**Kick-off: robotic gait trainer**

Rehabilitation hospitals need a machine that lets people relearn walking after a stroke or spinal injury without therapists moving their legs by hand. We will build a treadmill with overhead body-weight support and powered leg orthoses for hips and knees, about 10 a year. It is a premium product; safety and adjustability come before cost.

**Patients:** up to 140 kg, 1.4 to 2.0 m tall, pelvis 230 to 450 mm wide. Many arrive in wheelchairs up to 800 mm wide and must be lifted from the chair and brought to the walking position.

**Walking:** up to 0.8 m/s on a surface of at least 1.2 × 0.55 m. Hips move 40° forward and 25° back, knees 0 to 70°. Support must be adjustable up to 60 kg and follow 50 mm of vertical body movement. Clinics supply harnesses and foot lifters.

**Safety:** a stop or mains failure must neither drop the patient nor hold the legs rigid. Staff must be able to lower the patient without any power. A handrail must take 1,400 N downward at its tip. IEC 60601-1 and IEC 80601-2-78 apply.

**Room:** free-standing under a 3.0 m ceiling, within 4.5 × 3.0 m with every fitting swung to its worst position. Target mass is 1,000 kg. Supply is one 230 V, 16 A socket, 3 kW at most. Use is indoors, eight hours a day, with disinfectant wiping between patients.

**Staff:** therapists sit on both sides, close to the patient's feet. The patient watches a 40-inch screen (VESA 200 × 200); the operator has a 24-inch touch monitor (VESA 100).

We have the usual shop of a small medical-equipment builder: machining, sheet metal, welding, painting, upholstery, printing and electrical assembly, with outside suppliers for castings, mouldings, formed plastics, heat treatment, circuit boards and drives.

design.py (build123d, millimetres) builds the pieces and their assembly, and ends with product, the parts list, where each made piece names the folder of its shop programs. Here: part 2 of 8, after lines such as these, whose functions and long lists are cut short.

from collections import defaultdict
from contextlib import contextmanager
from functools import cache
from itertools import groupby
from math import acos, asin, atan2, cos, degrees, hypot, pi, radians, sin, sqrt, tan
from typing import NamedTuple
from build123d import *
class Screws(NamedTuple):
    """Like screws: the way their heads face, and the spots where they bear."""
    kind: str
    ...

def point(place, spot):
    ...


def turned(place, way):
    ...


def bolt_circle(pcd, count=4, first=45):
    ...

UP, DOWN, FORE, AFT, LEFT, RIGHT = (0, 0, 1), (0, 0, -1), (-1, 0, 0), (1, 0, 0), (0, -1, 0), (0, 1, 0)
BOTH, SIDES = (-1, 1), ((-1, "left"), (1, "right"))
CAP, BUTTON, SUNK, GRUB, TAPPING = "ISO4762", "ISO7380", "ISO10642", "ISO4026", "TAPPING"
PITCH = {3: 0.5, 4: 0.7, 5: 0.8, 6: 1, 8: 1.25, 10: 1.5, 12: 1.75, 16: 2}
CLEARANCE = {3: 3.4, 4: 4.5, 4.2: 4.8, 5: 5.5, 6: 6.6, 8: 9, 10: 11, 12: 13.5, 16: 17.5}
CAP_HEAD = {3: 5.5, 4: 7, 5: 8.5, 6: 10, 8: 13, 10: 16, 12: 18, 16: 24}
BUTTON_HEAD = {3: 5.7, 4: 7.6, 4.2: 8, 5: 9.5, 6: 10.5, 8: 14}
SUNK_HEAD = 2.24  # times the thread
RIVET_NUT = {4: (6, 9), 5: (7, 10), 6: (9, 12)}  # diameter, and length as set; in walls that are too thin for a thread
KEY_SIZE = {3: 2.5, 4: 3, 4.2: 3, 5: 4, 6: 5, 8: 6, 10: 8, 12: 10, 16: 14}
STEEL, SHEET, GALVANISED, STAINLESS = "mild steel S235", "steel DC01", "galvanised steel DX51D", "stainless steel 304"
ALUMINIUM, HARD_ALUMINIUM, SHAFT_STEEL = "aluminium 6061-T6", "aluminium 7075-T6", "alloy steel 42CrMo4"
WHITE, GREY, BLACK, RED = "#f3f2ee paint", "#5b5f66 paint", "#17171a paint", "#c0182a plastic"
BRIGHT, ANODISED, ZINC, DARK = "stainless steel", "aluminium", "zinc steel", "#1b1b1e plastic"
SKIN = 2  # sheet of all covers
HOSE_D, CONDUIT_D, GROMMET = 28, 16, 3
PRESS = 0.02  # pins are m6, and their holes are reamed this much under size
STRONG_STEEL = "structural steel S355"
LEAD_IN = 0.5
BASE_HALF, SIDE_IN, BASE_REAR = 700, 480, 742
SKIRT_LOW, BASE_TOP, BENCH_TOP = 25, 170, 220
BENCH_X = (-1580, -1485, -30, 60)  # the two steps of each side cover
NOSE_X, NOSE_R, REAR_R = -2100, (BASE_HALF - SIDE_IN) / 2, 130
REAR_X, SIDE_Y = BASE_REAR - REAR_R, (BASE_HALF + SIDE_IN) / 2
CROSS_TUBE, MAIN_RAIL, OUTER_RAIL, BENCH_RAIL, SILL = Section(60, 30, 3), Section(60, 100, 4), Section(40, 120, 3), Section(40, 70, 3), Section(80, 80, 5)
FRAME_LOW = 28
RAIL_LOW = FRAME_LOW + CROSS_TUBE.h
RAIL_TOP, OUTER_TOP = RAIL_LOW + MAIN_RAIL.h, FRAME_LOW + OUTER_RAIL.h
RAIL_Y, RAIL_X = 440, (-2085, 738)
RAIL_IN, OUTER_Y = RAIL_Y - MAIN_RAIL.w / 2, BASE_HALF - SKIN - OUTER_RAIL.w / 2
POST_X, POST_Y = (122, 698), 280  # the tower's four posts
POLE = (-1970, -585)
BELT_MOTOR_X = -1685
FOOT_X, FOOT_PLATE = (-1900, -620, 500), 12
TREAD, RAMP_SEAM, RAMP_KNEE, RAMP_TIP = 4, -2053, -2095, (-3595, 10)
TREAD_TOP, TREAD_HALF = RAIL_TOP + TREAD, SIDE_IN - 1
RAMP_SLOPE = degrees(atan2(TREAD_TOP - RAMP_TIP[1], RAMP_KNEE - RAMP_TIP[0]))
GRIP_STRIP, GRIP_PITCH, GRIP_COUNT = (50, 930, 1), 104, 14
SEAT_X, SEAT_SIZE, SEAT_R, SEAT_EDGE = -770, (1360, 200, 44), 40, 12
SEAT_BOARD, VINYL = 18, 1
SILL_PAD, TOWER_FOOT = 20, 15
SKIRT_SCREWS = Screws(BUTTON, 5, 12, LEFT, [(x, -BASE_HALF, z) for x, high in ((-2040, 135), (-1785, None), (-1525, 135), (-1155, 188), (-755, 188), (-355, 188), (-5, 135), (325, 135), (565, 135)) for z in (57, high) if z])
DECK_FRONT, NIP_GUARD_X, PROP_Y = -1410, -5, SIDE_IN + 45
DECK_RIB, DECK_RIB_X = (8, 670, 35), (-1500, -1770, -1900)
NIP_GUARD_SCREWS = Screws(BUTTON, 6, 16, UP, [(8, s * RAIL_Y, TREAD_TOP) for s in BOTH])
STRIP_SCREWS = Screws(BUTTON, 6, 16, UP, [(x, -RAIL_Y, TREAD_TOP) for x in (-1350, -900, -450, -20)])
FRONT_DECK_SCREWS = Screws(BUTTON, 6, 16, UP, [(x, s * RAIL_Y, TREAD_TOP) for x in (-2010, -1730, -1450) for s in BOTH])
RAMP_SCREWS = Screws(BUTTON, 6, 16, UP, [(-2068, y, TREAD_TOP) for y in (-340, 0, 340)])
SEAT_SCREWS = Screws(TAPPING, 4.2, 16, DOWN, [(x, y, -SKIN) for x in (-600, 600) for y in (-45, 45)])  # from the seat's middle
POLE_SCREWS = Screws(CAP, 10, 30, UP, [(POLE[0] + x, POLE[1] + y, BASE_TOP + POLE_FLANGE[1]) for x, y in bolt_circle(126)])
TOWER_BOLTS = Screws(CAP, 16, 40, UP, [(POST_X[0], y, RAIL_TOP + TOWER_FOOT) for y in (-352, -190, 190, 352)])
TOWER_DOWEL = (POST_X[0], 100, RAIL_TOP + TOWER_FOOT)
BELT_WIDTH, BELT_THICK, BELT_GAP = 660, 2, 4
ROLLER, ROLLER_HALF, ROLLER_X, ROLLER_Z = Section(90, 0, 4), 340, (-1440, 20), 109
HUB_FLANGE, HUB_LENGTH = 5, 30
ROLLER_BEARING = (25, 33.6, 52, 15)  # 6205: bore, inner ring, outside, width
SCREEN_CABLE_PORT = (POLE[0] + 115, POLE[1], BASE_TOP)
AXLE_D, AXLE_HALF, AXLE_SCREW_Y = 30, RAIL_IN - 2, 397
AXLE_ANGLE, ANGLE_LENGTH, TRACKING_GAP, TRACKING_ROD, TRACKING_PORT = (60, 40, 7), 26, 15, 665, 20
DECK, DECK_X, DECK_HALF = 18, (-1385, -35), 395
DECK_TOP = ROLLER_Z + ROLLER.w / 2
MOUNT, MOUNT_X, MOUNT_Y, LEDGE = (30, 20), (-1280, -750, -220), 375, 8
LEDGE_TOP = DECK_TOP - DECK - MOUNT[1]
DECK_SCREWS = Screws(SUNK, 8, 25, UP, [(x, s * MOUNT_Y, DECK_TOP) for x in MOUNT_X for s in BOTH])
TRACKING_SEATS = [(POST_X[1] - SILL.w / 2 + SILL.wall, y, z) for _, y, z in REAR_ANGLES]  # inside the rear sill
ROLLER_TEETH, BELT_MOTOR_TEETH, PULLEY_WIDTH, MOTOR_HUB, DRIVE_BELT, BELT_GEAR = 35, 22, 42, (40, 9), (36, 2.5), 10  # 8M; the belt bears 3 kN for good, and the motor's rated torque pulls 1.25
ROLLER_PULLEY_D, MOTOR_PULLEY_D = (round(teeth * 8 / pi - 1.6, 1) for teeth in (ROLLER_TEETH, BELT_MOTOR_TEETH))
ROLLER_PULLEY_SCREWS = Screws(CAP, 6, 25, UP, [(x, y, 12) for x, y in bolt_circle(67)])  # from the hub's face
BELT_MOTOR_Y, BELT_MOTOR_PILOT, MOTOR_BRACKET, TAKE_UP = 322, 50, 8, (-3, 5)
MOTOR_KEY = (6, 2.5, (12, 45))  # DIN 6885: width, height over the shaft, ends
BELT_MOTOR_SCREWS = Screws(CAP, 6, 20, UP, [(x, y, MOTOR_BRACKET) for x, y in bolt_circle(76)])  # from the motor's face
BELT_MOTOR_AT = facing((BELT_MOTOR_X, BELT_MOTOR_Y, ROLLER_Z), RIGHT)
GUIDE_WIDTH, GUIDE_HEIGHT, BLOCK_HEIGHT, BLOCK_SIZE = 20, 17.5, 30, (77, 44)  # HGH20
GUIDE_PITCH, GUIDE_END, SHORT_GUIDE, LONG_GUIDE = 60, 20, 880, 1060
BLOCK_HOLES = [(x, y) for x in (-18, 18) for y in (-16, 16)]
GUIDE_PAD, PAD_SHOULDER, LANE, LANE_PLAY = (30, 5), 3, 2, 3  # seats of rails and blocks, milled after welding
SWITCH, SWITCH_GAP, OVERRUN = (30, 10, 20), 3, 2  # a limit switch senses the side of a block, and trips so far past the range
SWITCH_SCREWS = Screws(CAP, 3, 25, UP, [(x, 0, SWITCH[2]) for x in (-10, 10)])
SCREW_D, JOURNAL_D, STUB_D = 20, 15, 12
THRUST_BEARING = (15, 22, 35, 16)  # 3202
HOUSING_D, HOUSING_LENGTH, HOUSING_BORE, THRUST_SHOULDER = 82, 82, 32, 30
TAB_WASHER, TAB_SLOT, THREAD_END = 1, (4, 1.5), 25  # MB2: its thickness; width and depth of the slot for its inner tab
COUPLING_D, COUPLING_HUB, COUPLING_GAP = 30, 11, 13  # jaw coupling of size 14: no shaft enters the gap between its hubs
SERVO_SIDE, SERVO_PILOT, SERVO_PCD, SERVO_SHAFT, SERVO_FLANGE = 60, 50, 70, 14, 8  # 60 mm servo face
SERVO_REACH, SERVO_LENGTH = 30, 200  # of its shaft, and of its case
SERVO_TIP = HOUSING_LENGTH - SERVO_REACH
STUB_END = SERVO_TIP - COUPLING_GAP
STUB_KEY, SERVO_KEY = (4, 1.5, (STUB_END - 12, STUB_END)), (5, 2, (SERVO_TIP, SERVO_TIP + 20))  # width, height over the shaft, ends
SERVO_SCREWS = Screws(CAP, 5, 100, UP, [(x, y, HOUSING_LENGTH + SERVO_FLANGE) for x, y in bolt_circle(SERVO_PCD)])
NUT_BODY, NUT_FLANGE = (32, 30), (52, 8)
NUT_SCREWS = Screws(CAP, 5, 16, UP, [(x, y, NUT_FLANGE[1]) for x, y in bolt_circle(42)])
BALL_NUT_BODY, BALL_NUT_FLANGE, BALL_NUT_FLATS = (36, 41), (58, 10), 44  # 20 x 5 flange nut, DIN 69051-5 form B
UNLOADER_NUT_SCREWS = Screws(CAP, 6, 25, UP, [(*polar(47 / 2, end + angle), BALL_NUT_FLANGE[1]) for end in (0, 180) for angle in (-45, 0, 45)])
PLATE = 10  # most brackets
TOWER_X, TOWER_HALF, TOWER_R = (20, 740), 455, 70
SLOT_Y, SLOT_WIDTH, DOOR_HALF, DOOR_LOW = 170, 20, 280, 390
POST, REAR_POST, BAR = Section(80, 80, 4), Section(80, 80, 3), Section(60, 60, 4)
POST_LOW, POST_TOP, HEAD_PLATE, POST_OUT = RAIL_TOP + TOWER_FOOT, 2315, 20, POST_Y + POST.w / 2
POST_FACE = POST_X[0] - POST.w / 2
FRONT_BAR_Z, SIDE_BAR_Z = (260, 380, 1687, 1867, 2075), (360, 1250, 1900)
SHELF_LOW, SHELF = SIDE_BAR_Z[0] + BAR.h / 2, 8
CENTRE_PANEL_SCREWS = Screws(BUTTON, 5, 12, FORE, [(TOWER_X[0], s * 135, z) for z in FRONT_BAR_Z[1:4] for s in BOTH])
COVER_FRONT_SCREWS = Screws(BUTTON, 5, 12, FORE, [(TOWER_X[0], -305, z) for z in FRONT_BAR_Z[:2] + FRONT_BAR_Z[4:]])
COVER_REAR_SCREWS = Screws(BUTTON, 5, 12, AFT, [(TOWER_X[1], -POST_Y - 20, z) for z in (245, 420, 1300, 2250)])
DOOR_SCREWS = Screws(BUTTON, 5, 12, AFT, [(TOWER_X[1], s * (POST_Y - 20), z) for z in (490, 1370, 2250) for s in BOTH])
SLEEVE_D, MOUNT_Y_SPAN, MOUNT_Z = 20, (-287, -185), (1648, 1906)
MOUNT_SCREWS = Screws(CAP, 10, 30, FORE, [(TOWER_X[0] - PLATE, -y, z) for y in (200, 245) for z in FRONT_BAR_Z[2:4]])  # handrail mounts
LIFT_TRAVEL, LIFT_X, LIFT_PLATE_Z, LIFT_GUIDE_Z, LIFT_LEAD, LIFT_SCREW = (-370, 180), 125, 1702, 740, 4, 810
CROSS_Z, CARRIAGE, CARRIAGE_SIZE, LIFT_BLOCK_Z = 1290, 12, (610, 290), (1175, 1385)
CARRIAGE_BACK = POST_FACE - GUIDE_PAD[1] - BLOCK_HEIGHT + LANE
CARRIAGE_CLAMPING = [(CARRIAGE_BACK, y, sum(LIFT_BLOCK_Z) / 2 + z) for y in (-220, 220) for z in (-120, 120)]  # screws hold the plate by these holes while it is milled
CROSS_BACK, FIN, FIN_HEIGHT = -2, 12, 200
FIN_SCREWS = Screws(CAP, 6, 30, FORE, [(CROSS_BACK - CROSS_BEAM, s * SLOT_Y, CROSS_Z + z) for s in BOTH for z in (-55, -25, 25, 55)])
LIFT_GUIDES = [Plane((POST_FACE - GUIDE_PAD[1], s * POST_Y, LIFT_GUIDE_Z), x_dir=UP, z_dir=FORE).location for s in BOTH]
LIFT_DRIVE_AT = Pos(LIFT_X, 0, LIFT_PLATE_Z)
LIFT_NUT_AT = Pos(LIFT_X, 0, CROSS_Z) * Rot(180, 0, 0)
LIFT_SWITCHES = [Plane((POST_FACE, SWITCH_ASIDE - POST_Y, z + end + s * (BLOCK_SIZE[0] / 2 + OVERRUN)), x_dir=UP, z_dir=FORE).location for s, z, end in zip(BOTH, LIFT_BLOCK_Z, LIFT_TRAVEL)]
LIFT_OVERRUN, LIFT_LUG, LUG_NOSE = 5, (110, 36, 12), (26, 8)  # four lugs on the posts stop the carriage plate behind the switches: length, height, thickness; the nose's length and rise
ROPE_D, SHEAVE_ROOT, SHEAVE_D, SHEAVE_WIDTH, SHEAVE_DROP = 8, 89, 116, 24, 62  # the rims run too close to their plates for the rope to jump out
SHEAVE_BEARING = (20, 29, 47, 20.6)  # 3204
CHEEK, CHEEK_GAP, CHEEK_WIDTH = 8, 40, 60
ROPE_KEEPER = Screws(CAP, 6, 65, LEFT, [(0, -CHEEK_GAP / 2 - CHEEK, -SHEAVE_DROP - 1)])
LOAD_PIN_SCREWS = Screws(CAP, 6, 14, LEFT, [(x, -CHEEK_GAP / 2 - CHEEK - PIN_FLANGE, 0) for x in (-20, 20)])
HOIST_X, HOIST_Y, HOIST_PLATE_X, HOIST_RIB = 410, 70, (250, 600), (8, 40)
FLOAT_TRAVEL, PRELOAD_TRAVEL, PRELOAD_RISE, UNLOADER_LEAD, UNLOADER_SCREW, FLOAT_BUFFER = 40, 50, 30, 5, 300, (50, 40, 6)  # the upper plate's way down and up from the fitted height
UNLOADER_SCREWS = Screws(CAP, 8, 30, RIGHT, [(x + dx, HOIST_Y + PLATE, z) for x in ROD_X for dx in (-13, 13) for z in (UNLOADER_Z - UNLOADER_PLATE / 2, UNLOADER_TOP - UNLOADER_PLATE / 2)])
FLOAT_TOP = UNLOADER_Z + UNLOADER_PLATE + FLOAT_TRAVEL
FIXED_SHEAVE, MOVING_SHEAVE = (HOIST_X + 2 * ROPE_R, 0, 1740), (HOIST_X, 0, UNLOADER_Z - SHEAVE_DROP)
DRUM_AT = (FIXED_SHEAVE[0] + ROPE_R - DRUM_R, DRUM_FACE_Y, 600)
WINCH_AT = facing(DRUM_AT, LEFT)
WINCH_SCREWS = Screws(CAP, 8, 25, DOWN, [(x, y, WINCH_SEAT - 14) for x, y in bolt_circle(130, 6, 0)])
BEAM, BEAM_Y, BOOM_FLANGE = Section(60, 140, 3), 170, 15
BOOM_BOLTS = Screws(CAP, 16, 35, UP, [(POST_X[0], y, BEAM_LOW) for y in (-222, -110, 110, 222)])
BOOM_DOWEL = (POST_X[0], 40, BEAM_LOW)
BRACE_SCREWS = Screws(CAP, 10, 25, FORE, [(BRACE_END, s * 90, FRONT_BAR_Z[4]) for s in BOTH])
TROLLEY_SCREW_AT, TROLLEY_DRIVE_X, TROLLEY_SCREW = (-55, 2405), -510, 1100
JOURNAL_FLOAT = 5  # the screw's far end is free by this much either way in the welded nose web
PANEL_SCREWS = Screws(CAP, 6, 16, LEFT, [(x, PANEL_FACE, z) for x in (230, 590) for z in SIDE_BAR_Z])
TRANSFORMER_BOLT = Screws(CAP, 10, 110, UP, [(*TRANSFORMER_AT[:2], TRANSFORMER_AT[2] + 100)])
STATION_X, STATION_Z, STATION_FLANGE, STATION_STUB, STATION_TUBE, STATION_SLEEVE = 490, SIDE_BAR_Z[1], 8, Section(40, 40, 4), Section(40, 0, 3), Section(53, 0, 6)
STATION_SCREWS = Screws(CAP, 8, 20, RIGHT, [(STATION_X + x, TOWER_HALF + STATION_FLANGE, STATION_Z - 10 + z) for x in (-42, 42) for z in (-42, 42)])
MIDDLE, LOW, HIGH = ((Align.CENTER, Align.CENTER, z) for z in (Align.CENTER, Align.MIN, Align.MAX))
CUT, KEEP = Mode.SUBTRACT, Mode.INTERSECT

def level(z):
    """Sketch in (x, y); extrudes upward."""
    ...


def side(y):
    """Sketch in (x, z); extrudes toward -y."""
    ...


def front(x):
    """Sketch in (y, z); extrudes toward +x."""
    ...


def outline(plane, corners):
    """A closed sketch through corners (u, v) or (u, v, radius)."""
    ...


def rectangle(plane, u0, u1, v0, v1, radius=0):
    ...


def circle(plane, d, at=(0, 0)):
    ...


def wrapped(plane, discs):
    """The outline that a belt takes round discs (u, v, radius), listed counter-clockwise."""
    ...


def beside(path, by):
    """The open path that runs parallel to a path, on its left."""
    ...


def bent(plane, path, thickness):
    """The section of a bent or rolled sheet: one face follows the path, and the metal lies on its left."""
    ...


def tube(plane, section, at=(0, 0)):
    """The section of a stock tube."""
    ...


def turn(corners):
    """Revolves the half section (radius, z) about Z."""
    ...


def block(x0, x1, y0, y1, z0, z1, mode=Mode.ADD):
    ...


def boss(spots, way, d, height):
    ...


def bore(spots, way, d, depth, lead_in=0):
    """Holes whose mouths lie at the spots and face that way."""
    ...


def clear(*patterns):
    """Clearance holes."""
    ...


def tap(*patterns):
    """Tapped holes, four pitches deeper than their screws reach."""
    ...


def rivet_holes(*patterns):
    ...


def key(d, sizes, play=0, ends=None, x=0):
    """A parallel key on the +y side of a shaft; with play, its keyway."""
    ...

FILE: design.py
def ring(bore_d, outer_d, z0, z1):
    with BuildPart() as p:
        extrude(circle(level(z0), outer_d) - circle(level(z0), bore_d), z1 - z0)
    return p.part


def tight(d):
    return round(d - PRESS, 2)


def tube_plug(section):
    rib = section.w / 2 - section.wall + 0.3
    with BuildPart() as p:
        turn([(rib - 3, 0), (rib - 3, -7), (rib - 1, -7), (rib, -5), (rib, 0), (section.w / 2, 0), (section.w / 2, 5, 3), (0, 5), (0, 0)])
    return p.part


def grommet(cable_d, sheet=SKIN):
    """For a hole in a cover, whose outside is at z = 0."""
    inner, groove = cable_d / 2, cable_d / 2 + GROMMET
    with BuildPart() as p:
        turn([(inner, -sheet - 2), (groove - 0.5, -sheet - 2), (groove + 0.8, -sheet), (groove, -sheet), (groove, 0), (groove + 3, 0), (groove + 3, 2, 1), (inner, 2)])
    return p.part


def mirrored(part):
    with BuildPart() as p:
        add(mirror(part, Plane.XZ, mode=Mode.PRIVATE))
    return p.part


# ---------------------------------------------------------------- the list of pieces

PIECES = {}


def listed(function, entry):
    make = cache(function)
    make.piece = function.__name__[5:].replace("_", " ").capitalize()
    PIECES[make.piece] = entry
    return make


def made(material, finish, **more):
    return lambda function: listed(function, {"folder": function.__name__[5:], "material": material, "finish": finish, **more})


def bought(name, finish=None, grams=None, **more):
    return lambda function: listed(function, {"bought": name, **({"finish": finish} if finish else {}), **({"grams": grams} if grams else {}), **more})


def thread(d, start, end, male=False, pitch=None):
    return {"male": male, "d": d, "pitch": pitch or PITCH[d], "from": list(start), "to": list(end)}


def tapped(screws, grip):
    """The threads of a bought piece, for screws that pass through grip first."""
    return [thread(screws.d, Vector(spot) - Vector(screws.way) * grip, Vector(spot) - Vector(screws.way) * (screws.length + 2 * PITCH[screws.d])) for spot in screws.spots]


# ---------------------------------------------------------------- standard parts


@bought("grommet 16 x 22 x 2", "black rubber", 3, material="rubber")
def make_conduit_grommet():
    return grommet(CONDUIT_D)


def rivet_nut(d):
    outer, length = RIVET_NUT[d]
    with BuildPart() as p:
        turn([(d / 2, -length), (outer / 2 - 0.3, -length), (outer / 2, 0.3 - length), (outer / 2, 0), (d / 2 + 0.2, 0), (d / 2 + 0.2, 1 - d), (d / 2, 1 - d)])
    return p.part


def bought_rivet_nut(d):
    return bought(f"blind rivet nut M{d}, knurled, with flush head", ZINC, material="steel", threads=[thread(d, (0, 0, 1 - d), (0, 0, -RIVET_NUT[d][1]))])


@bought_rivet_nut(4)
def make_small_rivet_nut():
    return rivet_nut(4)


@bought_rivet_nut(5)
def make_rivet_nut():
    return rivet_nut(5)


@bought_rivet_nut(6)
def make_large_rivet_nut():
    return rivet_nut(6)


@cache
def make_screw(kind, d, length):
    r, tip = d / 2, min(0.12 * d, 0.6)
    shank = [(0, -length), (0.2 * r, -length), (r, 0.8 * d - length)] if kind == TAPPING else [(0, -length), (r - tip, -length), (r, tip - length)]
    if kind == CAP:
        head, top = [(r, 0), (CAP_HEAD[d] / 2, 0), (CAP_HEAD[d] / 2, 0.9 * d), (CAP_HEAD[d] / 2 - 0.1 * d, d)], d
    elif kind == SUNK:
        head, top = [(r, r - SUNK_HEAD * r), (SUNK_HEAD * r, 0)], 0
    elif kind == GRUB:
        head, top = [(r, 0)], 0
    elif kind == TAPPING:
        head, top = [(r, 0), (BUTTON_HEAD[d] / 2, 0), (BUTTON_HEAD[d] / 2, 0.48 * d), (0.62 * d, 0.83 * d)], 0.83 * d
    else:
        head, top = [(r, 0), (BUTTON_HEAD[d] / 2, 0), (BUTTON_HEAD[d] / 2, 0.1 * d), (0.72 * d, 0.36 * d), (0.42 * d, 0.55 * d)], 0.55 * d
    key = KEY_SIZE[d] * {CAP: 1, GRUB: 0.6}.get(kind, 0.8)
    with BuildPart() as p:
        turn(shank + head + [(0, top)])
        extrude(outline(level(top), bolt_circle(key / cos(pi / 6), 6, 0)), -0.4 * d, mode=CUT)
    return p.part


@cache
def make_dowel(d, length):
    with BuildPart() as p:
        turn([(0, 0), (0.4 * d, 0), (d / 2, 0.1 * d), (d / 2, length - 0.1 * d), (0.4 * d, length), (0, length)])
    return p.part


def nut(d, across_flats, height):
    with BuildPart() as p:
        extrude(outline(Plane.XY, bolt_circle(across_flats / cos(pi / 6), 6, 0)), height)
        bore([(0, 0, height)], UP, d, height)
    return p.part


def locking_nut(d, across_flats, height, overall):
    with BuildPart() as p:
        add(nut(d, across_flats, height))
        add(ring(d, 0.88 * across_flats, height, overall))
    return p.part


# ---------------------------------------------------------------- base frame


@made(STEEL, GREY)
def make_cross_tube():
    half = OUTER_Y - OUTER_RAIL.w / 2
    with BuildPart() as p:
        extrude(tube(side(half), CROSS_TUBE, (0, FRAME_LOW + CROSS_TUBE.h / 2)), 2 * half)
    return p.part


@made(STEEL, GREY)
def make_main_rail():
    with BuildPart() as p:
        extrude(tube(front(RAIL_X[0]), MAIN_RAIL, (-RAIL_Y, RAIL_LOW + MAIN_RAIL.h / 2)), RAIL_X[1] - RAIL_X[0])
        rivet_holes(STRIP_SCREWS, FRONT_DECK_SCREWS, NIP_GUARD_SCREWS)
    return p.part


@made(STEEL, GREY)
def make_left_outer_rail():
    with BuildPart() as p:
        extrude(tube(front(NOSE_X), OUTER_RAIL, (-OUTER_Y, FRAME_LOW + OUTER_RAIL.h / 2)), REAR_X - NOSE_X)
        rivet_holes(SKIRT_SCREWS)
        bore([(x, -OUTER_Y, FRAME_LOW) for x in FOOT_X], DOWN, 14, 10)  # room for the feet's stems
    return p.part


@made(STEEL, GREY)
def make_right_outer_rail():
    return mirrored(make_left_outer_rail())


@made(STEEL, GREY)
def make_left_bench_rail():
    with BuildPart() as p:
        extrude(tube(front(BENCH_X[1] + 5), BENCH_RAIL, (-OUTER_Y, OUTER_TOP + BENCH_RAIL.h / 2)), BENCH_X[2] - BENCH_X[1] - 10)
        rivet_holes(SKIRT_SCREWS)
    return p.part


@made(STEEL, GREY)
def make_right_bench_rail():
    return mirrored(make_left_bench_rail())


@made(STEEL, GREY)
def make_front_sill():
    with BuildPart() as p:
        extrude(tube(side(RAIL_IN), MAIN_RAIL, (RAIL_X[0] + MAIN_RAIL.w / 2, RAIL_LOW + MAIN_RAIL.h / 2)), 2 * RAIL_IN)
        rivet_holes(RAMP_SCREWS)
    return p.part


@made(STEEL, GREY)
def make_tower_sill():
    with BuildPart() as p:
        extrude(tube(side(RAIL_IN), SILL, (POST_X[0], RAIL_LOW + SILL.h / 2)), 2 * RAIL_IN)
        bore(TOWER_BOLTS.spots, UP, 20, TOWER_BOLTS.length + 10)
        rods = [(POST_X[0] + SILL.w / 2, y, z) for _, y, z in TRACKING_SEATS]
        bore(rods, AFT, CLEARANCE[8], SILL.w)
        bore(rods, AFT, TRACKING_PORT, SILL.wall)
    return p.part


@made(STEEL, GREY)
def make_sill_pad():
    with BuildPart() as p:
        extrude(rectangle(level(RAIL_TOP), POST_X[0] - 34, POST_X[0] + 34, -400, 400, 3), -SILL_PAD)
        tap(TOWER_BOLTS)
        bore([TOWER_DOWEL], UP, tight(12), TOWER_FOOT + SILL_PAD)
    return p.part


@made(STEEL, GREY)
def make_foot_plate():
    with BuildPart() as p:
        extrude(rectangle(level(FRAME_LOW), -45, 45, -15, 15, 3), -FOOT_PLATE)
        bore([(0, 0, FRAME_LOW)], UP, 12, FOOT_PLATE)
    return p.part


@bought("levelling foot M12 x 45, pad 40", "black rubber", 110, material="steel", threads=[thread(12, (0, 0, 12), (0, 0, 55), male=True)])
def make_levelling_foot():
    with BuildPart() as p:
        turn([(0, 0), (20, 0), (20, 6), (10, 12), (6, 12), (6, 55), (0, 55)])
    return p.part


@made(STEEL, GREY)
def make_pole_prop():
    with BuildPart() as p:
        extrude(tube(level(RAIL_LOW), BENCH_RAIL, (POLE[0], -PROP_Y)), OUTER_TOP - RAIL_LOW)
    return p.part


@made(STEEL, GREY)
def make_seat_prop():
    """Carries the inner edge of a seat."""
    with BuildPart() as p:
        extrude(tube(level(RAIL_LOW), BENCH_RAIL), BENCH_TOP - SKIN - RAIL_LOW)
    return p.part


@made(STEEL, GREY)
def make_pole_pad():
    with BuildPart() as p:
        extrude(rectangle(level(OUTER_TOP), POLE[0] - 80, POLE[0] + 80, 10 - BASE_HALF, -SIDE_IN - 5, 5), BASE_TOP - SKIN - OUTER_TOP)
        tap(POLE_SCREWS)
    return p.part


@made(STEEL, GREY)
def make_axle_angle():
    """Carries one end of a roller's axle; it is open to the front, where the treadmill comes out."""
    leg, upright, wall = AXLE_ANGLE
    floor = -ROLLER_BEARING[0] / 2
    with BuildPart() as p:
        extrude(outline(side(ANGLE_LENGTH / 2), [(0, floor - wall), (leg, floor - wall), (leg, floor), (wall, floor), (wall, floor - wall + upright), (0, floor - wall + upright)]), ANGLE_LENGTH)
        bore([(0, 0, 0)], FORE, CLEARANCE[8], wall)
    return p.part


@bought(f"ROD M8x{TRACKING_ROD}")
def make_tracking_rod():
    """Draws one end of the rear axle aft; a socket key turns it through the rear skirt."""
    with BuildPart() as p:
        turn([(0, -TRACKING_ROD), (3.4, -TRACKING_ROD), (4, 0.6 - TRACKING_ROD), (4, 0), (0, 0)])
    return p.part


@bought("ISO7089 M8")
def make_tracking_washer():
    return ring(8.4, 16, 0, 1.6)


@bought("DIN1587 M8")
def make_tracking_nut():
    with BuildPart() as p:
        add(nut(8, 13, 6.4))
        turn([(4, 6.4), (6.15, 6.4), (6.15, 16, 6), (0, 16), (0, 9.6), (4, 9.6)])
    return p.part


@made(STEEL, GREY)
def make_deck_ledge():
    with BuildPart() as p:
        extrude(rectangle(level(LEDGE_TOP), -30, 30, MOUNT_Y - RAIL_IN, RAIL_IN - MOUNT_Y), -LEDGE)
        bore([(0, 0, LEDGE_TOP)], UP, 8, LEDGE)
    return p.part


@made(STEEL, GREY)
def make_motor_bracket():
    """Its slots tension the toothed belt."""
    top, openings = RAIL_TOP - 2, [(BELT_MOTOR_X, ROLLER_Z, BELT_MOTOR_PILOT / 2 + 0.2)] + [(x, z, CLEARANCE[6] / 2) for x, _, z in BELT_MOTOR_SCREWS.moved(BELT_MOTOR_AT).spots]
    with BuildPart() as p:
        extrude(outline(side(BELT_MOTOR_Y + MOTOR_BRACKET), [(BELT_MOTOR_X - 55, RAIL_LOW), (BELT_MOTOR_X + 55, RAIL_LOW), (BELT_MOTOR_X + 55, top, 15), (BELT_MOTOR_X - 55, top, 15)]), MOTOR_BRACKET)
        extrude([rectangle(side(BELT_MOTOR_Y + MOTOR_BRACKET), x - r + TAKE_UP[0], x + r + TAKE_UP[1], z - r, z + r, r) for x, z, r in openings], MOTOR_BRACKET, mode=CUT)
    return p.part


# ---------------------------------------------------------------- treadmill

BELT_MOTOR = f"servo gearmotor 230 V 1.1 kW, 3.5 N m, planetary {BELT_GEAR}:1, with keyed shaft and encoder"


@bought(BELT_MOTOR, BLACK, 7200, threads=tapped(BELT_MOTOR_SCREWS, MOTOR_BRACKET))
def make_belt_motor():
    with BuildPart() as p:
        turn([(0, -100), (45, -100), (45, 0), (BELT_MOTOR_PILOT / 2, 0), (BELT_MOTOR_PILOT / 2, 4), (10.05, 4), (10.05, -30), (0, -30)])
        extrude(rectangle(level(-100), -43, 43, -43, 43, 10), -150)
        boss([(0, 0, -250)], DOWN, 70, 35)  # encoder
        tap(BELT_MOTOR_SCREWS)
    return p.part


@bought(BELT_MOTOR, BRIGHT, 190)
def make_belt_motor_shaft():
    with BuildPart() as p:
        turn([(0, -30), (10, -30), (10, 49), (9, 50), (0, 50)])
        key(20, MOTOR_KEY)
    return p.part


def timing_pulley(d, bore_d, width, flange):
    with BuildPart() as p:
        turn([(bore_d / 2, 0), (d / 2 + flange, 0), (d / 2 + flange, 1), (d / 2, 1), (d / 2, width - 1), (d / 2 + flange, width - 1), (d / 2 + flange, width), (bore_d / 2, width)])
    return p.part


MOTOR_PULLEY_SCREW = Screws(GRUB, 5, 10, AFT, [(MOTOR_HUB[0] / 2, 0, -MOTOR_HUB[1] / 2)])


@bought(f"timing pulley 8M-36, {BELT_MOTOR_TEETH} teeth, with hub, bore 20 with keyway", "blackened steel", 660, threads=[thread(5, MOTOR_PULLEY_SCREW.spots[0], (10, 0, -MOTOR_HUB[1] / 2))])
def make_belt_motor_pulley():
    with BuildPart() as p:
        add(timing_pulley(MOTOR_PULLEY_D, 20, PULLEY_WIDTH, 2.5))
        add(ring(20, MOTOR_HUB[0], -MOTOR_HUB[1], 0))
        tap(MOTOR_PULLEY_SCREW)
        key(20, MOTOR_KEY, 0.3, (-MOTOR_HUB[1], PULLEY_WIDTH))
    return p.part


@bought(f"timing pulley 8M-36, {ROLLER_TEETH} teeth, bore 40, four bolt holes", "blackened steel", 1400)
def make_roller_pulley():
    with BuildPart() as p:
        add(timing_pulley(ROLLER_PULLEY_D, 40, PULLEY_WIDTH, 2.5))
        clear(ROLLER_PULLEY_SCREWS)
        bore(ROLLER_PULLEY_SCREWS.spots, DOWN, 11, PULLEY_WIDTH)
    return p.part


def belt(plane, discs, width, thickness):
    with BuildPart() as p:
        extrude(wrapped(plane, [(u, v, r + thickness) for u, v, r in discs]) - wrapped(plane, discs), width)
    return p.part


@bought("timing belt 8M-720-36, polyurethane with carbon cords", "black rubber", 120, material="rubber")
def make_drive_belt():
    return belt(side(ROLLER_HALF + (PULLEY_WIDTH + DRIVE_BELT[0]) / 2), [(BELT_MOTOR_X, ROLLER_Z, MOTOR_PULLEY_D / 2), (ROLLER_X[0], ROLLER_Z, ROLLER_PULLEY_D / 2)], *DRIVE_BELT)


@bought("endless treadmill belt 3200 x 660 x 2, PVC on polyester", "#121214 rubber", 4900, material="rubber")
def make_walking_belt():
    return belt(side(BELT_WIDTH / 2), [(x, ROLLER_Z, ROLLER.w / 2) for x in ROLLER_X], BELT_WIDTH, BELT_THICK)


@made(STEEL, ZINC)
def make_roller_tube():
    half = ROLLER_HALF - HUB_FLANGE
    with BuildPart() as p:
        extrude(tube(level(-half), ROLLER), 2 * half)
    return p.part


@made(ALUMINIUM, ANODISED)
def make_roller_hub():
    """Bonded into the tube with retaining compound."""
    seat, spigot, c = ROLLER_BEARING[2] / 2 - 0.01, ROLLER.w / 2 - ROLLER.wall - 0.05, LEAD_IN
    with BuildPart() as p:
        turn([(seat + c, 0), (ROLLER.w / 2, 0), (ROLLER.w / 2, -HUB_FLANGE), (spigot, -HUB_FLANGE), (spigot, 1 - HUB_LENGTH), (spigot - 1, -HUB_LENGTH),
              (seat - 3, -HUB_LENGTH), (seat - 3, -ROLLER_BEARING[3]), (seat, -ROLLER_BEARING[3]), (seat, -c)])
        tap(ROLLER_PULLEY_SCREWS)
    return p.part


@made("steel C45", ZINC)
def make_roller_axle():
    seat, shoulder = ROLLER_BEARING[0] / 2 + 0.005, ROLLER_HALF - ROLLER_BEARING[3]
    half = [(AXLE_D / 2, shoulder), (seat, shoulder), (seat, AXLE_HALF - 1), (seat - 1, AXLE_HALF), (0, AXLE_HALF)]
    with BuildPart() as p:
        turn(half + [(r, -z) for r, z in half[::-1]])
        bore([(-seat, 0, s * AXLE_SCREW_Y) for s in BOTH], FORE, 8, 2 * seat)
    return p.part


@bought("BEARING 6205")
def make_roller_bearing_outer():
    return ring(ROLLER_BEARING[1] + 0.2, ROLLER_BEARING[2], 0, ROLLER_BEARING[3])


@bought("BEARING 6205")
def make_roller_bearing_inner():
    return ring(*ROLLER_BEARING[:2], 0, ROLLER_BEARING[3])


@made("plywood", "#2b2320 paint")
def make_running_deck():
    """Phenolic-faced plywood."""
    with BuildPart() as p:
        extrude(rectangle(level(DECK_TOP), *DECK_X, -DECK_HALF, DECK_HALF, 10), -DECK)
        clear(DECK_SCREWS)
    return p.part


@bought("rubber mount 30 x 20, M8 stud and M8 socket", "black rubber", 40, threads=[thread(8, (0, 0, 0), (0, 0, -12), male=True), thread(8, (0, 0, MOUNT[1]), (0, 0, MOUNT[1] - 10))])
def make_deck_mount():
    with BuildPart() as p:
        turn([(0, -12), (4, -12), (4, 0), (MOUNT[0] / 2, 0), (MOUNT[0] / 2, MOUNT[1]), (4, MOUNT[1]), (4, MOUNT[1] - 10), (0, MOUNT[1] - 10)])
    return p.part


# ---------------------------------------------------------------- base covers, seats and ramp


def stepped_edge(x0, x1, radius=0):
    """The upper edge of a side cover, from the rear to the front."""
    steps = zip(BENCH_X[::-1], (BASE_TOP, BENCH_TOP, BENCH_TOP, BASE_TOP))
    return [(x1, BASE_TOP), *((x, z, radius and radius + SKIN * (z == BENCH_TOP)) for x, z in steps), (x0, BASE_TOP)]


@made(SHEET, WHITE)
def make_side_skirt():
    with BuildPart() as p:
        extrude(outline(side(SKIN - BASE_HALF), [(NOSE_X, SKIRT_LOW), (REAR_X, SKIRT_LOW), *stepped_edge(NOSE_X, REAR_X)]), SKIN)
        clear(SKIRT_SCREWS)
    return p.part


@made(SHEET, WHITE)
def make_inner_wall():
    end, low = BENCH_X[3] + 20, RAIL_TOP - 20
    with BuildPart() as p:
        extrude(outline(side(-SIDE_IN), [(NOSE_X, low), (end, low), *stepped_edge(NOSE_X, end)]), SKIN)
    return p.part


@made(SHEET, WHITE)
def make_nose_skirt():
    with BuildPart() as p:
        extrude(bent(level(SKIRT_LOW), [(0, NOSE_R), (-NOSE_R, NOSE_R, NOSE_R), (-NOSE_R, -NOSE_R, NOSE_R), (0, -NOSE_R)], SKIN), BASE_TOP - SKIRT_LOW)
    return p.part


@made(SHEET, WHITE)
def make_rear_skirt():
    with BuildPart() as p:
        extrude(bent(level(SKIRT_LOW), [(REAR_X, -BASE_HALF), (BASE_REAR, -BASE_HALF, REAR_R), (BASE_REAR, -0.5)], SKIN), BASE_TOP - SKIRT_LOW)
        r = TRACKING_PORT / 2  # a slot for the tracking key, which suits either way up
        extrude(rectangle(front(BASE_REAR), -AXLE_SCREW_Y - r, r - AXLE_SCREW_Y, SKIRT_LOW + BASE_TOP - ROLLER_Z - r, ROLLER_Z + r, r), -SKIN, mode=CUT)
    return p.part


def side_top(pole):
    out, inner, nose, under_tower = SKIN - BASE_HALF, -SIDE_IN - SKIN, NOSE_X - NOSE_R + SKIN, -385
    rear, wall_end = BASE_REAR - SKIN, BENCH_X[3] + 20
    with BuildPart() as p:
        extrude(bent(side(under_tower), stepped_edge(nose, rear, 3), SKIN), BASE_HALF)
        extrude(outline(level(0), [(nose, out, NOSE_R - SKIN), (rear, out, REAR_R - SKIN), (rear, under_tower), (wall_end, under_tower), (wall_end, inner), (nose, inner, NOSE_R - SKIN)]), BENCH_TOP + 1, mode=KEEP)
        clear(SEAT_SCREWS.moved(Pos(SEAT_X, -SIDE_Y, BENCH_TOP)))
        if pole:
            clear(POLE_SCREWS)
            bore([SCREEN_CABLE_PORT], UP, CONDUIT_D + 2 * GROMMET, SKIN)
    return p.part


@made(SHEET, WHITE)
def make_left_side_top():
    return side_top(pole=True)


@made(SHEET, WHITE)
def make_right_side_top():
    return mirrored(side_top(pole=False))


def seat_plan(z, inset):
    return rectangle(level(z), inset - SEAT_SIZE[0] / 2, SEAT_SIZE[0] / 2 - inset, inset - SEAT_SIZE[1] / 2, SEAT_SIZE[1] / 2 - inset, SEAT_R - inset)


def seat_body(inset):
    with BuildPart() as p:
        extrude(seat_plan(0, inset), SEAT_SIZE[2] - inset)
        fillet(p.edges().group_by(Axis.Z)[-1], SEAT_EDGE - inset)
    return p.part


@made("plywood", "birch")
def make_seat_board():
    with BuildPart() as p:
        extrude(seat_plan(0, VINYL), SEAT_BOARD)
        bore(SEAT_SCREWS.spots, DOWN, 3, SEAT_BOARD + SKIN)
    return p.part

@made("foam", "#d8d2b8 plastic")
def make_seat_foam():
    with BuildPart() as p:
        extrude(seat_plan(SEAT_BOARD, SEAT_EDGE), SEAT_SIZE[2] - SEAT_BOARD - VINYL)
    return p.part


@made("leather", "#101012 leather")
def make_seat_cover():
    with BuildPart() as p:
        add(seat_body(0))
        add(seat_body(VINYL), mode=CUT)
    return p.part


@made(STEEL, WHITE)
def make_side_strip():
    inner = BELT_WIDTH / 2 + BELT_GAP
    with BuildPart() as p:
        extrude(rectangle(level(RAIL_TOP), DECK_FRONT + 0.5, NIP_GUARD_X - 0.5, -TREAD_HALF, -inner, 2), TREAD)
        clear(STRIP_SCREWS)
    return p.part


@made(STEEL, BLACK)
def make_nip_guard():
    """Lies 2 mm over the belt where this runs under the tower"""
    with BuildPart() as p:
        extrude(rectangle(level(RAIL_TOP), NIP_GUARD_X, BENCH_X[3] + 18, -TREAD_HALF, TREAD_HALF, 2), TREAD)
        clear(NIP_GUARD_SCREWS)
    return p.part


@made(STEEL, WHITE)
def make_deck_rib():
    thickness, length, depth = DECK_RIB
    with BuildPart() as p:
        extrude(outline(front(-thickness / 2), [(s * y, RAIL_TOP - z) for s in BOTH for y, z in ((length / 2, 0), (length / 2, 8), (length / 2 - 60, depth))[::-s]]), thickness)
    return p.part


@made(STEEL, WHITE)
def make_front_deck():
    with BuildPart() as p:
        extrude(rectangle(level(RAIL_TOP), RAMP_SEAM + 0.5, DECK_FRONT, -TREAD_HALF, TREAD_HALF, 2), TREAD)
        clear(FRONT_DECK_SCREWS)
    return p.part


RAMP_LINE = [(RAMP_SEAM, TREAD_TOP), (RAMP_KNEE, TREAD_TOP, 2.5 * TREAD), RAMP_TIP]


@made(STEEL, WHITE)
def make_ramp():
    with BuildPart() as p:
        extrude(bent(side(TREAD_HALF), RAMP_LINE, TREAD), 2 * TREAD_HALF)
        clear(RAMP_SCREWS)
    return p.part


@made(STEEL, WHITE)
def make_ramp_rib():
    tip, heel = beside(RAMP_LINE, TREAD)[-1], RAMP_KNEE - 5
    with BuildPart() as p:
        extrude(outline(side(TREAD / 2), [(tip[0], 0), (heel, 0), (heel, tip[1] + (heel - tip[0]) * tan(radians(RAMP_SLOPE))), tip[:2]]), TREAD)
    return p.part


@made("rubber", "#1a1a1c rubber")
def make_grip_strip():
    with BuildPart() as p:
        extrude(rectangle(Plane.XY, 0, GRIP_STRIP[0], -GRIP_STRIP[1] / 2, GRIP_STRIP[1] / 2, 3), GRIP_STRIP[2])
    return p.part


# ---------------------------------------------------------------- guides and screw drives

GUIDE = "profile rail guide HGH20"


def guide_screws(length):
    return Screws(CAP, 5, 20, UP, [(x, 0, 9) for x in range(GUIDE_END, length, GUIDE_PITCH)])


def block_screws(plate, *along):
    """For the blocks at those places on a rail, under a plate of that thickness."""
    return Screws(CAP, 5, {8: 14, 10: 16, 12: 18}[plate], UP, [(at + x, y, BLOCK_HEIGHT + plate) for at in along for x, y in BLOCK_HOLES])


def guide_section(plane, play):
    half = [(GUIDE_WIDTH / 2, 0), (GUIDE_WIDTH / 2, 6), (7.5, 8.5), (7.5, 11), (GUIDE_WIDTH / 2, 13.5), (GUIDE_WIDTH / 2, GUIDE_HEIGHT + play)]
    half = [(y + play, z) for y, z in half]
    return outline(plane, half + [(-y, z) for y, z in half[::-1]])


def guide_rail(length):
    spots = [(x, 0, GUIDE_HEIGHT) for x in range(GUIDE_END, length, GUIDE_PITCH)]
    with BuildPart() as p:
        extrude(guide_section(front(0), 0), length)
        bore(spots, UP, 6, GUIDE_HEIGHT)
        bore(spots, UP, 9.5, GUIDE_HEIGHT - 9)
    return p.part


@bought(GUIDE, BRIGHT, 1850)
def make_short_guide_rail():
    return guide_rail(SHORT_GUIDE)


@bought(GUIDE, BRIGHT, 2230)
def make_long_guide_rail():
    return guide_rail(LONG_GUIDE)


@bought(GUIDE, BRIGHT, 300, threads=tapped(block_screws(PLATE, 0), PLATE))
def make_guide_block():
    with BuildPart() as p:
        extrude(rectangle(front(-BLOCK_SIZE[0] / 2), -BLOCK_SIZE[1] / 2, BLOCK_SIZE[1] / 2, 4.6, BLOCK_HEIGHT), BLOCK_SIZE[0])
        extrude(guide_section(front(-BLOCK_SIZE[0] / 2), 0.04), BLOCK_SIZE[0], mode=CUT)
        tap(block_screws(PLATE, 0))
    return p.part


@made(ALUMINIUM, ANODISED)
def make_screw_housing():
    """Holds a screw's fixed bearing, and carries its motor over the coupling."""
    r, seat, c = HOUSING_D / 2, THRUST_BEARING[2] / 2, LEAD_IN
    with BuildPart() as p:
        turn([(seat + c, 0), (r - c, 0), (r, c), (r, HOUSING_LENGTH - c), (r - c, HOUSING_LENGTH), (SERVO_PILOT / 2 + 0.05, HOUSING_LENGTH), (SERVO_PILOT / 2 + 0.05, HOUSING_LENGTH - 4),
              (HOUSING_BORE / 2, HOUSING_LENGTH - 4), (HOUSING_BORE / 2, THRUST_BEARING[3]), (seat, THRUST_BEARING[3]), (seat, c)])
        bore(SERVO_SCREWS.spots, UP, 7, SERVO_SCREWS.length)
        bore([(r, 0, COUPLING_SCREWS[1].spots[0][2])], AFT, 10, r)  # for the coupling's set screw
    return p.part


THRUST = "double-row angular contact bearing 3202-2RS"


@bought(THRUST, BRIGHT, 48)
def make_thrust_bearing_outer():
    return ring(THRUST_BEARING[1] + 0.1, THRUST_BEARING[2], 0, THRUST_BEARING[3])


@bought(THRUST, BRIGHT, 22)
def make_thrust_bearing_inner():
    return ring(*THRUST_BEARING[:2], 0, THRUST_BEARING[3])


@bought("bearing locknut KM2, M15 x 1", "blackened steel", 10, threads=[thread(JOURNAL_D, (0, 0, 0), (0, 0, 5), pitch=1)])
def make_locknut():
    with BuildPart() as p:
        turn([(JOURNAL_D / 2, 0), (10.5, 0), (12.5, 1.5), (12.5, 5), (JOURNAL_D / 2, 5)])
        with PolarLocations(12.5, 4):
            Box(4, 4, 12, mode=CUT)
    return p.part


@bought("tab washer MB2", ZINC, 3, material="steel")
def make_tab_washer():
    r, t, half = JOURNAL_D / 2 + 0.05, TAB_WASHER, TAB_SLOT[0] / 2 - 0.1
    with BuildPart() as p:
        turn([(r, 0), (10.8, 0), (14, 1.5), (14, 1.5 + t), (10.8, t), (r, t)])
        block(-r - 1, TAB_SLOT[1] - r - 0.1, -half, half, 0, t)
        block(10.6, 10.6 + t, -half, half, t / 2, t + 4)
    return p.part


COUPLING_ENDS = STUB_END - COUPLING_HUB, SERVO_TIP + COUPLING_HUB
COUPLING_SCREWS = [Screws(GRUB, 4, 6, AFT, [(d / 2 + 6, 0, z)]) for d, z in ((STUB_D, COUPLING_ENDS[0] + 5), (SERVO_SHAFT, COUPLING_ENDS[1] - 5))]


@bought("jaw coupling size 14, 30 x 35, 12.5 N m, bores 12 and 14 with keyways and set screws", ANODISED, 50,
        threads=[thread(4, (COUPLING_D / 2, 0, z), (x - 6, 0, z)) for s in COUPLING_SCREWS for x, _, z in s.spots])
def make_coupling():
    r, (low, high) = COUPLING_D / 2, COUPLING_ENDS
    with BuildPart() as p:
        turn([(STUB_D / 2, low), (r, low), (r, high), (SERVO_SHAFT / 2, high), (SERVO_SHAFT / 2, SERVO_TIP - 0.5), (5, SERVO_TIP - 0.5), (5, STUB_END + 0.5), (STUB_D / 2, STUB_END + 0.5)])
        bore([(r, 0, s.spots[0][2]) for s in COUPLING_SCREWS], AFT, 4, r)
        key(STUB_D, STUB_KEY, 0.3, (low, STUB_END + 0.5))
        key(SERVO_SHAFT, SERVO_KEY, 0.3, (SERVO_TIP - 0.5, high))
    return p.part


def servo():
    face, length = HOUSING_LENGTH, SERVO_LENGTH
    with BuildPart() as p:
        extrude(rectangle(level(face), -SERVO_SIDE / 2, SERVO_SIDE / 2, -SERVO_SIDE / 2, SERVO_SIDE / 2, 4), SERVO_FLANGE)
        turn([(0, face - 3), (SERVO_PILOT / 2, face - 3), (SERVO_PILOT / 2, face), (29, face), (29, face + length - 30), (25, face + length - 30), (25, face + length), (0, face + length)])
        bore([(0, 0, face - 3)], DOWN, SERVO_SHAFT + 0.1, 30)
        clear(SERVO_SCREWS)
    return p.part


def servo_shaft():
    with BuildPart() as p:
        boss([(0, 0, SERVO_TIP)], UP, SERVO_SHAFT, SERVO_REACH + 27)
        key(SERVO_SHAFT, SERVO_KEY)
    return p.part


GEARED_SERVO = "servo gearmotor 48 V 400 W, 1.27 N m, planetary 3:1, with keyed shaft, brake and encoder"
DIRECT_SERVO = "servo motor 48 V 600 W, 1.9 N m, with keyed shaft, 2.5 N m holding brake and encoder"


@bought(GEARED_SERVO, BLACK, 2300)
def make_geared_servo():
    return servo()


@bought(GEARED_SERVO, BRIGHT, 55)
def make_geared_servo_shaft():
    return servo_shaft()


@bought(DIRECT_SERVO, BLACK, 2300)
def make_unloader_servo():
    return servo()


@bought(DIRECT_SERVO, BRIGHT, 55)
def make_unloader_servo_shaft():
    return servo_shaft()


LEAD_SCREW, BALL_SCREW = "lead screw Tr20 x 4 with bronze flange nut, ends machined, slotted and keyed", f"ball screw 20 x {UNLOADER_LEAD} with flange nut DIN 69051-5, end machined, slotted and keyed"
LOCKNUT_THREAD = [thread(JOURNAL_D, (0, 0, THRUST_BEARING[3]), (0, 0, THREAD_END), male=True, pitch=1)]


def driven_screw(length, far_journal=0):
    far = [(0, -length - far_journal), (JOURNAL_D / 2 - 0.02, -length - far_journal), (JOURNAL_D / 2 - 0.02, -length), (SCREW_D / 2, -length)] if far_journal else [(0, -length), (SCREW_D / 2 - 2, -length), (SCREW_D / 2, 2 - length)]
    with BuildPart() as p:
        turn(far + [(SCREW_D / 2, 0), (JOURNAL_D / 2, 0), (JOURNAL_D / 2, THREAD_END), (STUB_D / 2, THREAD_END), (STUB_D / 2, STUB_END), (0, STUB_END)])
        block(-JOURNAL_D, TAB_SLOT[1] - JOURNAL_D / 2, -TAB_SLOT[0] / 2, TAB_SLOT[0] / 2, THRUST_BEARING[3] - 1, THREAD_END, CUT)
        key(STUB_D, STUB_KEY)
    return p.part


def flange_nut(body=NUT_BODY, flange=NUT_FLANGE, screws=NUT_SCREWS):
    with BuildPart() as p:
        turn([(SCREW_D / 2 + 0.05, -body[1]), (body[0] / 2, -body[1]), (body[0] / 2, 0), (flange[0] / 2, 0), (flange[0] / 2, flange[1]), (SCREW_D / 2 + 0.05, flange[1])])
        bore(screws.spots, UP, CLEARANCE[screws.d], flange[1])
    return p.part


def nut_seat(place, body=NUT_BODY, screws=NUT_SCREWS):
    bore([point(place, (0, 0, 0))], turned(place, UP), body[0] + 0.4, body[1])
    tap(screws.moved(place)._replace(length=30))


def drive_seat(place):
    bore([point(place, (0, 0, 0))], turned(place, UP), THRUST_SHOULDER, 25)
    tap(SERVO_SCREWS.moved(place)._replace(length=SERVO_SCREWS.length + PLATE))


@bought(LEAD_SCREW, BRIGHT, 1750, threads=LOCKNUT_THREAD)
def make_lift_screw():
    return driven_screw(LIFT_SCREW)


@bought(LEAD_SCREW, BRIGHT, 2350, threads=LOCKNUT_THREAD)
def make_trolley_screw():
    return driven_screw(TROLLEY_SCREW - JOURNAL_FLOAT, PLATE + 2 * JOURNAL_FLOAT)


@bought(LEAD_SCREW, "bronze", 240)
def make_lead_nut():
    return flange_nut()


@bought(BALL_SCREW, BRIGHT, 745, threads=LOCKNUT_THREAD)
def make_unloader_screw():
    return driven_screw(UNLOADER_SCREW)


@bought(BALL_SCREW, BRIGHT, 350)
def make_unloader_nut():
    with BuildPart() as p:
        add(flange_nut(BALL_NUT_BODY, BALL_NUT_FLANGE, UNLOADER_NUT_SCREWS))
        Box(2 * BALL_NUT_FLANGE[0], BALL_NUT_FLATS, 4 * BALL_NUT_BODY[1], mode=KEEP)
    return p.part


@bought("wrapped PTFE bush 15 x 17 x 10", "bronze", 4)
def make_journal_bush():
    return ring(JOURNAL_D + 0.02, 17, -PLATE, 0)


# ---------------------------------------------------------------- tower frame


def across_plate(z, thickness, half):
    return extrude(rectangle(level(z), POST_FACE, POST_FACE + POST.w, -half, half, 2), thickness)


@made(STEEL, GREY)
def make_tower_foot():
    with BuildPart() as p:
        across_plate(RAIL_TOP, TOWER_FOOT, 380)
        clear(TOWER_BOLTS)
        bore([TOWER_DOWEL], UP, 12.2, TOWER_FOOT)
    return p.part


@made(STEEL, GREY)
def make_front_post():
    with BuildPart() as p:
        extrude(tube(level(POST_LOW), POST, (POST_X[0], -POST_Y)), POST_TOP - POST_LOW)
        tap(guide_screws(SHORT_GUIDE).moved(LIFT_GUIDES[0]), *(SWITCH_SCREWS.moved(place) for place in LIFT_SWITCHES))
    return p.part


@made(STEEL, GREY)
def make_guide_pad():
    """Both pads are milled in one set-up on the welded frame; the rail lies against the shoulder."""
    width, thick = GUIDE_PAD
    with BuildPart() as p:
        extrude(rectangle(front(0), -width / 2, width / 2, -thick, PAD_SHOULDER), SHORT_GUIDE)
        block(0, SHORT_GUIDE, -width / 2, GUIDE_WIDTH / 2, 0, PAD_SHOULDER, CUT)
        tap(guide_screws(SHORT_GUIDE))
    return p.part


@made(STEEL, GREY)
def make_rear_post():
    with BuildPart() as p:
        extrude(tube(level(POST_LOW), REAR_POST, (POST_X[1], -POST_Y)), POST_TOP - POST_LOW)
        heights = sorted({z for screws in (COVER_REAR_SCREWS, DOOR_SCREWS) for _, _, z in screws.spots})
        rivet_holes(COVER_REAR_SCREWS._replace(spots=[(TOWER_X[1], y - POST_Y, z) for y in (-20, 20) for z in heights]))  # cover and door change places on the other post
    return p.part


@made(STEEL, GREY)
def make_head_plate():
    with BuildPart() as p:
        across_plate(POST_TOP, HEAD_PLATE, POST_OUT + 6)
        tap(BOOM_BOLTS)
        bore([BOOM_DOWEL], UP, tight(12), BOOM_FLANGE + HEAD_PLATE)
    return p.part


def along_bar(screws):
    """Where those screws of both sides meet a bar's front face."""
    return sorted({(POST_FACE - BAR.w, s * y, 0) for _, y, _ in screws.spots for s in BOTH})


def front_bar(cover_screws, sleeved=None):
    with BuildPart() as p:
        extrude(tube(side(POST_OUT), BAR, (POST_FACE - BAR.w / 2, 0)), 2 * POST_OUT)
        rivet_holes(*(screws._replace(spots=along_bar(screws)) for screws in cover_screws))
        if sleeved:
            bore(along_bar(sleeved), FORE, SLEEVE_D + 0.2, BAR.w)
    return p.part


@made(STEEL, GREY)
def make_front_bar():
    return front_bar([CENTRE_PANEL_SCREWS, COVER_FRONT_SCREWS])


@made(STEEL, GREY)
def make_mount_bar():
    return front_bar([CENTRE_PANEL_SCREWS], MOUNT_SCREWS)


@made(STEEL, GREY)
def make_brace_bar():
    return front_bar([COVER_FRONT_SCREWS], BRACE_SCREWS)


@made(STEEL, GREY)
def make_thread_sleeve():
    """Welded into both walls of a bar."""
    with BuildPart() as p:
        extrude(circle(front(0), SLEEVE_D), BAR.w)
        bore([(0, 0, 0)], FORE, 10, 26)
    return p.part


@made(STEEL, GREY)
def make_side_bar():
    with BuildPart() as p:
        extrude(tube(front(POST_FACE + POST.w), BAR, (BAR.w / 2 - POST_OUT, SIDE_BAR_Z[0])), POST_X[1] - POST_X[0] - POST.w)
        rivet_holes(PANEL_SCREWS)
    return p.part


@made(STEEL, GREY)
def make_tie_bar():
    with BuildPart() as p:
        extrude(tube(side(POST_OUT - BAR.w), BAR, (HOIST_PLATE_X[0] + 40, SIDE_BAR_Z[2])), 2 * (POST_OUT - BAR.w))
    return p.part


@made(STEEL, GREY)
def make_shelf():
    with BuildPart() as p:
        extrude(rectangle(level(SHELF_LOW), 215, 635, 15 - POST_OUT, POST_OUT - 15, 10), SHELF)
        extrude(rectangle(level(SHELF_LOW), 255, 595, 130, 245, 20), SHELF, mode=CUT)  # for the cooling air
        tap(TRANSFORMER_BOLT)
    return p.part


@made(STEEL, GREY)
def make_hoist_plate():
    with BuildPart() as p:
        extrude(rectangle(side(HOIST_Y + PLATE), *HOIST_PLATE_X, SHELF_LOW + SHELF, SIDE_BAR_Z[2] - BAR.h / 2), PLATE)
        extrude([rectangle(side(HOIST_Y + PLATE), HOIST_PLATE_X[0] + 60, HOIST_PLATE_X[1] - 60, *window, 30) for window in ((1060, 1260), (1400, 1680))], PLATE, mode=CUT)
        bore([DRUM_AT], LEFT, 100.4, 40)  # the winch's pilot
        tap(WINCH_SCREWS.moved(WINCH_AT))
        clear(UNLOADER_SCREWS)
    return p.part


@made(STEEL, GREY)
def make_hoist_rib():
    with BuildPart() as p:
        extrude(rectangle(front(HOIST_PLATE_X[0]), HOIST_Y + PLATE, HOIST_Y + PLATE + HOIST_RIB[1], SHELF_LOW + SHELF + 20, SIDE_BAR_Z[2] - BAR.h), HOIST_RIB[0])
    return p.part


@made(STRONG_STEEL, GREY)
def make_float_stop():
    """The unloader's lower slide lies against its buffer when the whole patient hangs on the rope."""
    with BuildPart() as p:
        extrude(outline(level(FLOAT_TOP + FLOAT_BUFFER[2]), [(HOIST_X - 32, -25, 8), (HOIST_X + 32, -25, 8), (HOIST_X + 32, 12, 20), (HOIST_X + 70, HOIST_Y), (HOIST_X - 70, HOIST_Y), (HOIST_X - 32, 12, 20)]), 20)
    return p.part


@made("rubber", "black rubber")
def make_float_buffer():
    length, width, thick = FLOAT_BUFFER
    with BuildPart() as p:
        extrude(rectangle(level(FLOAT_TOP), HOIST_X - length / 2, HOIST_X + length / 2, -width / 2, width / 2, 5), thick)
    return p.part


@made(STEEL, GREY)
def make_sheave_shelf():
    with BuildPart() as p:
        extrude(rectangle(level(FIXED_SHEAVE[2] + SHEAVE_DROP), FIXED_SHEAVE[0] - 60, FIXED_SHEAVE[0] + 60, -40, HOIST_Y), 20)
    return p.part


def cheek(reach, hole=12.5):
    half = CHEEK_WIDTH / 2
    extrude(outline(side(CHEEK / 2), [(-half, SHEAVE_DROP), (-half, -reach, half), (half, -reach, half), (half, SHEAVE_DROP)]), CHEEK)
    bore([(0, CHEEK / 2, 0)], RIGHT, hole, CHEEK)


@made(STEEL, GREY)
def make_sheave_cheek():
    with BuildPart() as p:
        cheek(CHEEK_WIDTH / 2)
    return p.part


@made(STEEL, GREY)
def make_load_pin_cheek():
    with BuildPart() as p:
        cheek(CHEEK_WIDTH / 2, SHEAVE_BEARING[0])
        bore([(x, CHEEK / 2, z) for x, _, z in LOAD_PIN_SCREWS.spots], RIGHT, LOAD_PIN_SCREWS.d, CHEEK)
    return p.part


@made(STEEL, GREY)
def make_keeper_cheek():
    """A screw under the moving sheave keeps a slack rope in its groove."""
    z = ROPE_KEEPER.spots[0][2]
    with BuildPart() as p:
        cheek(14 - z)
        bore([(0, CHEEK / 2, z)], RIGHT, CLEARANCE[6], CHEEK)
    return p.part


@made(STEEL, GREY)
def make_lift_drive_plate():
    with BuildPart() as p:
        extrude(outline(level(LIFT_PLATE_Z), [(POST_FACE, -70), (LIFT_X + 48, -70, 20), (LIFT_X + 48, 70, 20), (POST_FACE, 70)]), -PLATE)
        drive_seat(LIFT_DRIVE_AT)
    return p.part


@made(STEEL, GREY)
def make_lift_stop():
    """Welded to the side of a post; the carriage plate meets its nose while the nut and all blocks are still fully engaged."""
    (length, height, thick), (nose, rise) = LIFT_LUG, LUG_NOSE
    with BuildPart() as p:
        extrude(outline(side(thick / 2), [(0, 0, 3), (0, -height / 2, 6), (nose, -rise - height, 6), (length, -rise - height, 6), (length, -rise, 6), (nose + rise, -rise, 6), (nose, 0, 3)]), thick)
    return p.part


@made(STEEL, GREY)
def make_station_stub():
    with BuildPart() as p:
        extrude(tube(side(TOWER_HALF - SKIN - PLATE), STATION_STUB, (STATION_X, STATION_Z)), TOWER_HALF - SKIN - PLATE - POST_OUT)
    return p.part


def station_flange(y, thickness):
    return extrude(rectangle(side(y), STATION_X - 58, STATION_X + 58, STATION_Z - 68, STATION_Z + 48, 12), thickness)


@made(STEEL, GREY)
def make_station_pad():
    with BuildPart() as p:
        station_flange(TOWER_HALF - SKIN, PLATE)
        tap(STATION_SCREWS)
    return p.part


# ---------------------------------------------------------------- pelvic lift

LIFT_BLOCKS = [z - LIFT_GUIDE_Z for z in LIFT_BLOCK_Z]
CARRIAGE_LANE = POST_Y - BLOCK_SIZE[1] / 2 - LANE_PLAY


@made(STEEL, GREY)
def make_carriage_plate():
    half, middle = CARRIAGE_SIZE[0] / 2, sum(LIFT_BLOCK_Z) / 2
    with BuildPart() as p:
        extrude(rectangle(front(CARRIAGE_BACK), -half, half, middle - CARRIAGE_SIZE[1] / 2, middle + CARRIAGE_SIZE[1] / 2, 6), -CARRIAGE)
        for s in BOTH:
            block(CARRIAGE_BACK - LANE, CARRIAGE_BACK, s * CARRIAGE_LANE, s * half, middle - CARRIAGE_SIZE[1], middle + CARRIAGE_SIZE[1], CUT)
        clear(*(block_screws(CARRIAGE - LANE, *LIFT_BLOCKS).moved(guide) for guide in LIFT_GUIDES))
        bore(CARRIAGE_CLAMPING, AFT, CLEARANCE[6], CARRIAGE)
    return p.part


@made(STEEL, WHITE)
def make_carriage_fin():
    """Passes through the tower's slot."""
    with BuildPart() as p:
        extrude(rectangle(side(FIN / 2 - SLOT_Y), CROSS_BACK, CARRIAGE_BACK - CARRIAGE, CROSS_Z - FIN_HEIGHT / 2, CROSS_Z + FIN_HEIGHT / 2), FIN)
        tap(FIN_SCREWS)
    return p.part


@made(STEEL, GREY)
def make_lift_nut_plate():
    with BuildPart() as p:
        extrude(outline(level(CROSS_Z), [(CARRIAGE_BACK, -80), (LIFT_X + 32, -32, 20), (LIFT_X + 32, 32, 20), (CARRIAGE_BACK, 80)]), PLATE)
        nut_seat(LIFT_NUT_AT)
    return p.part


@bought("inductive limit switch 24 V, range 5 mm on all metals (factor 1), 30 x 20 x 10", "#e0a010 plastic", 15)
def make_limit_switch():
    with BuildPart() as p:
        Box(*SWITCH, align=LOW)
        clear(SWITCH_SCREWS)
    return p.part
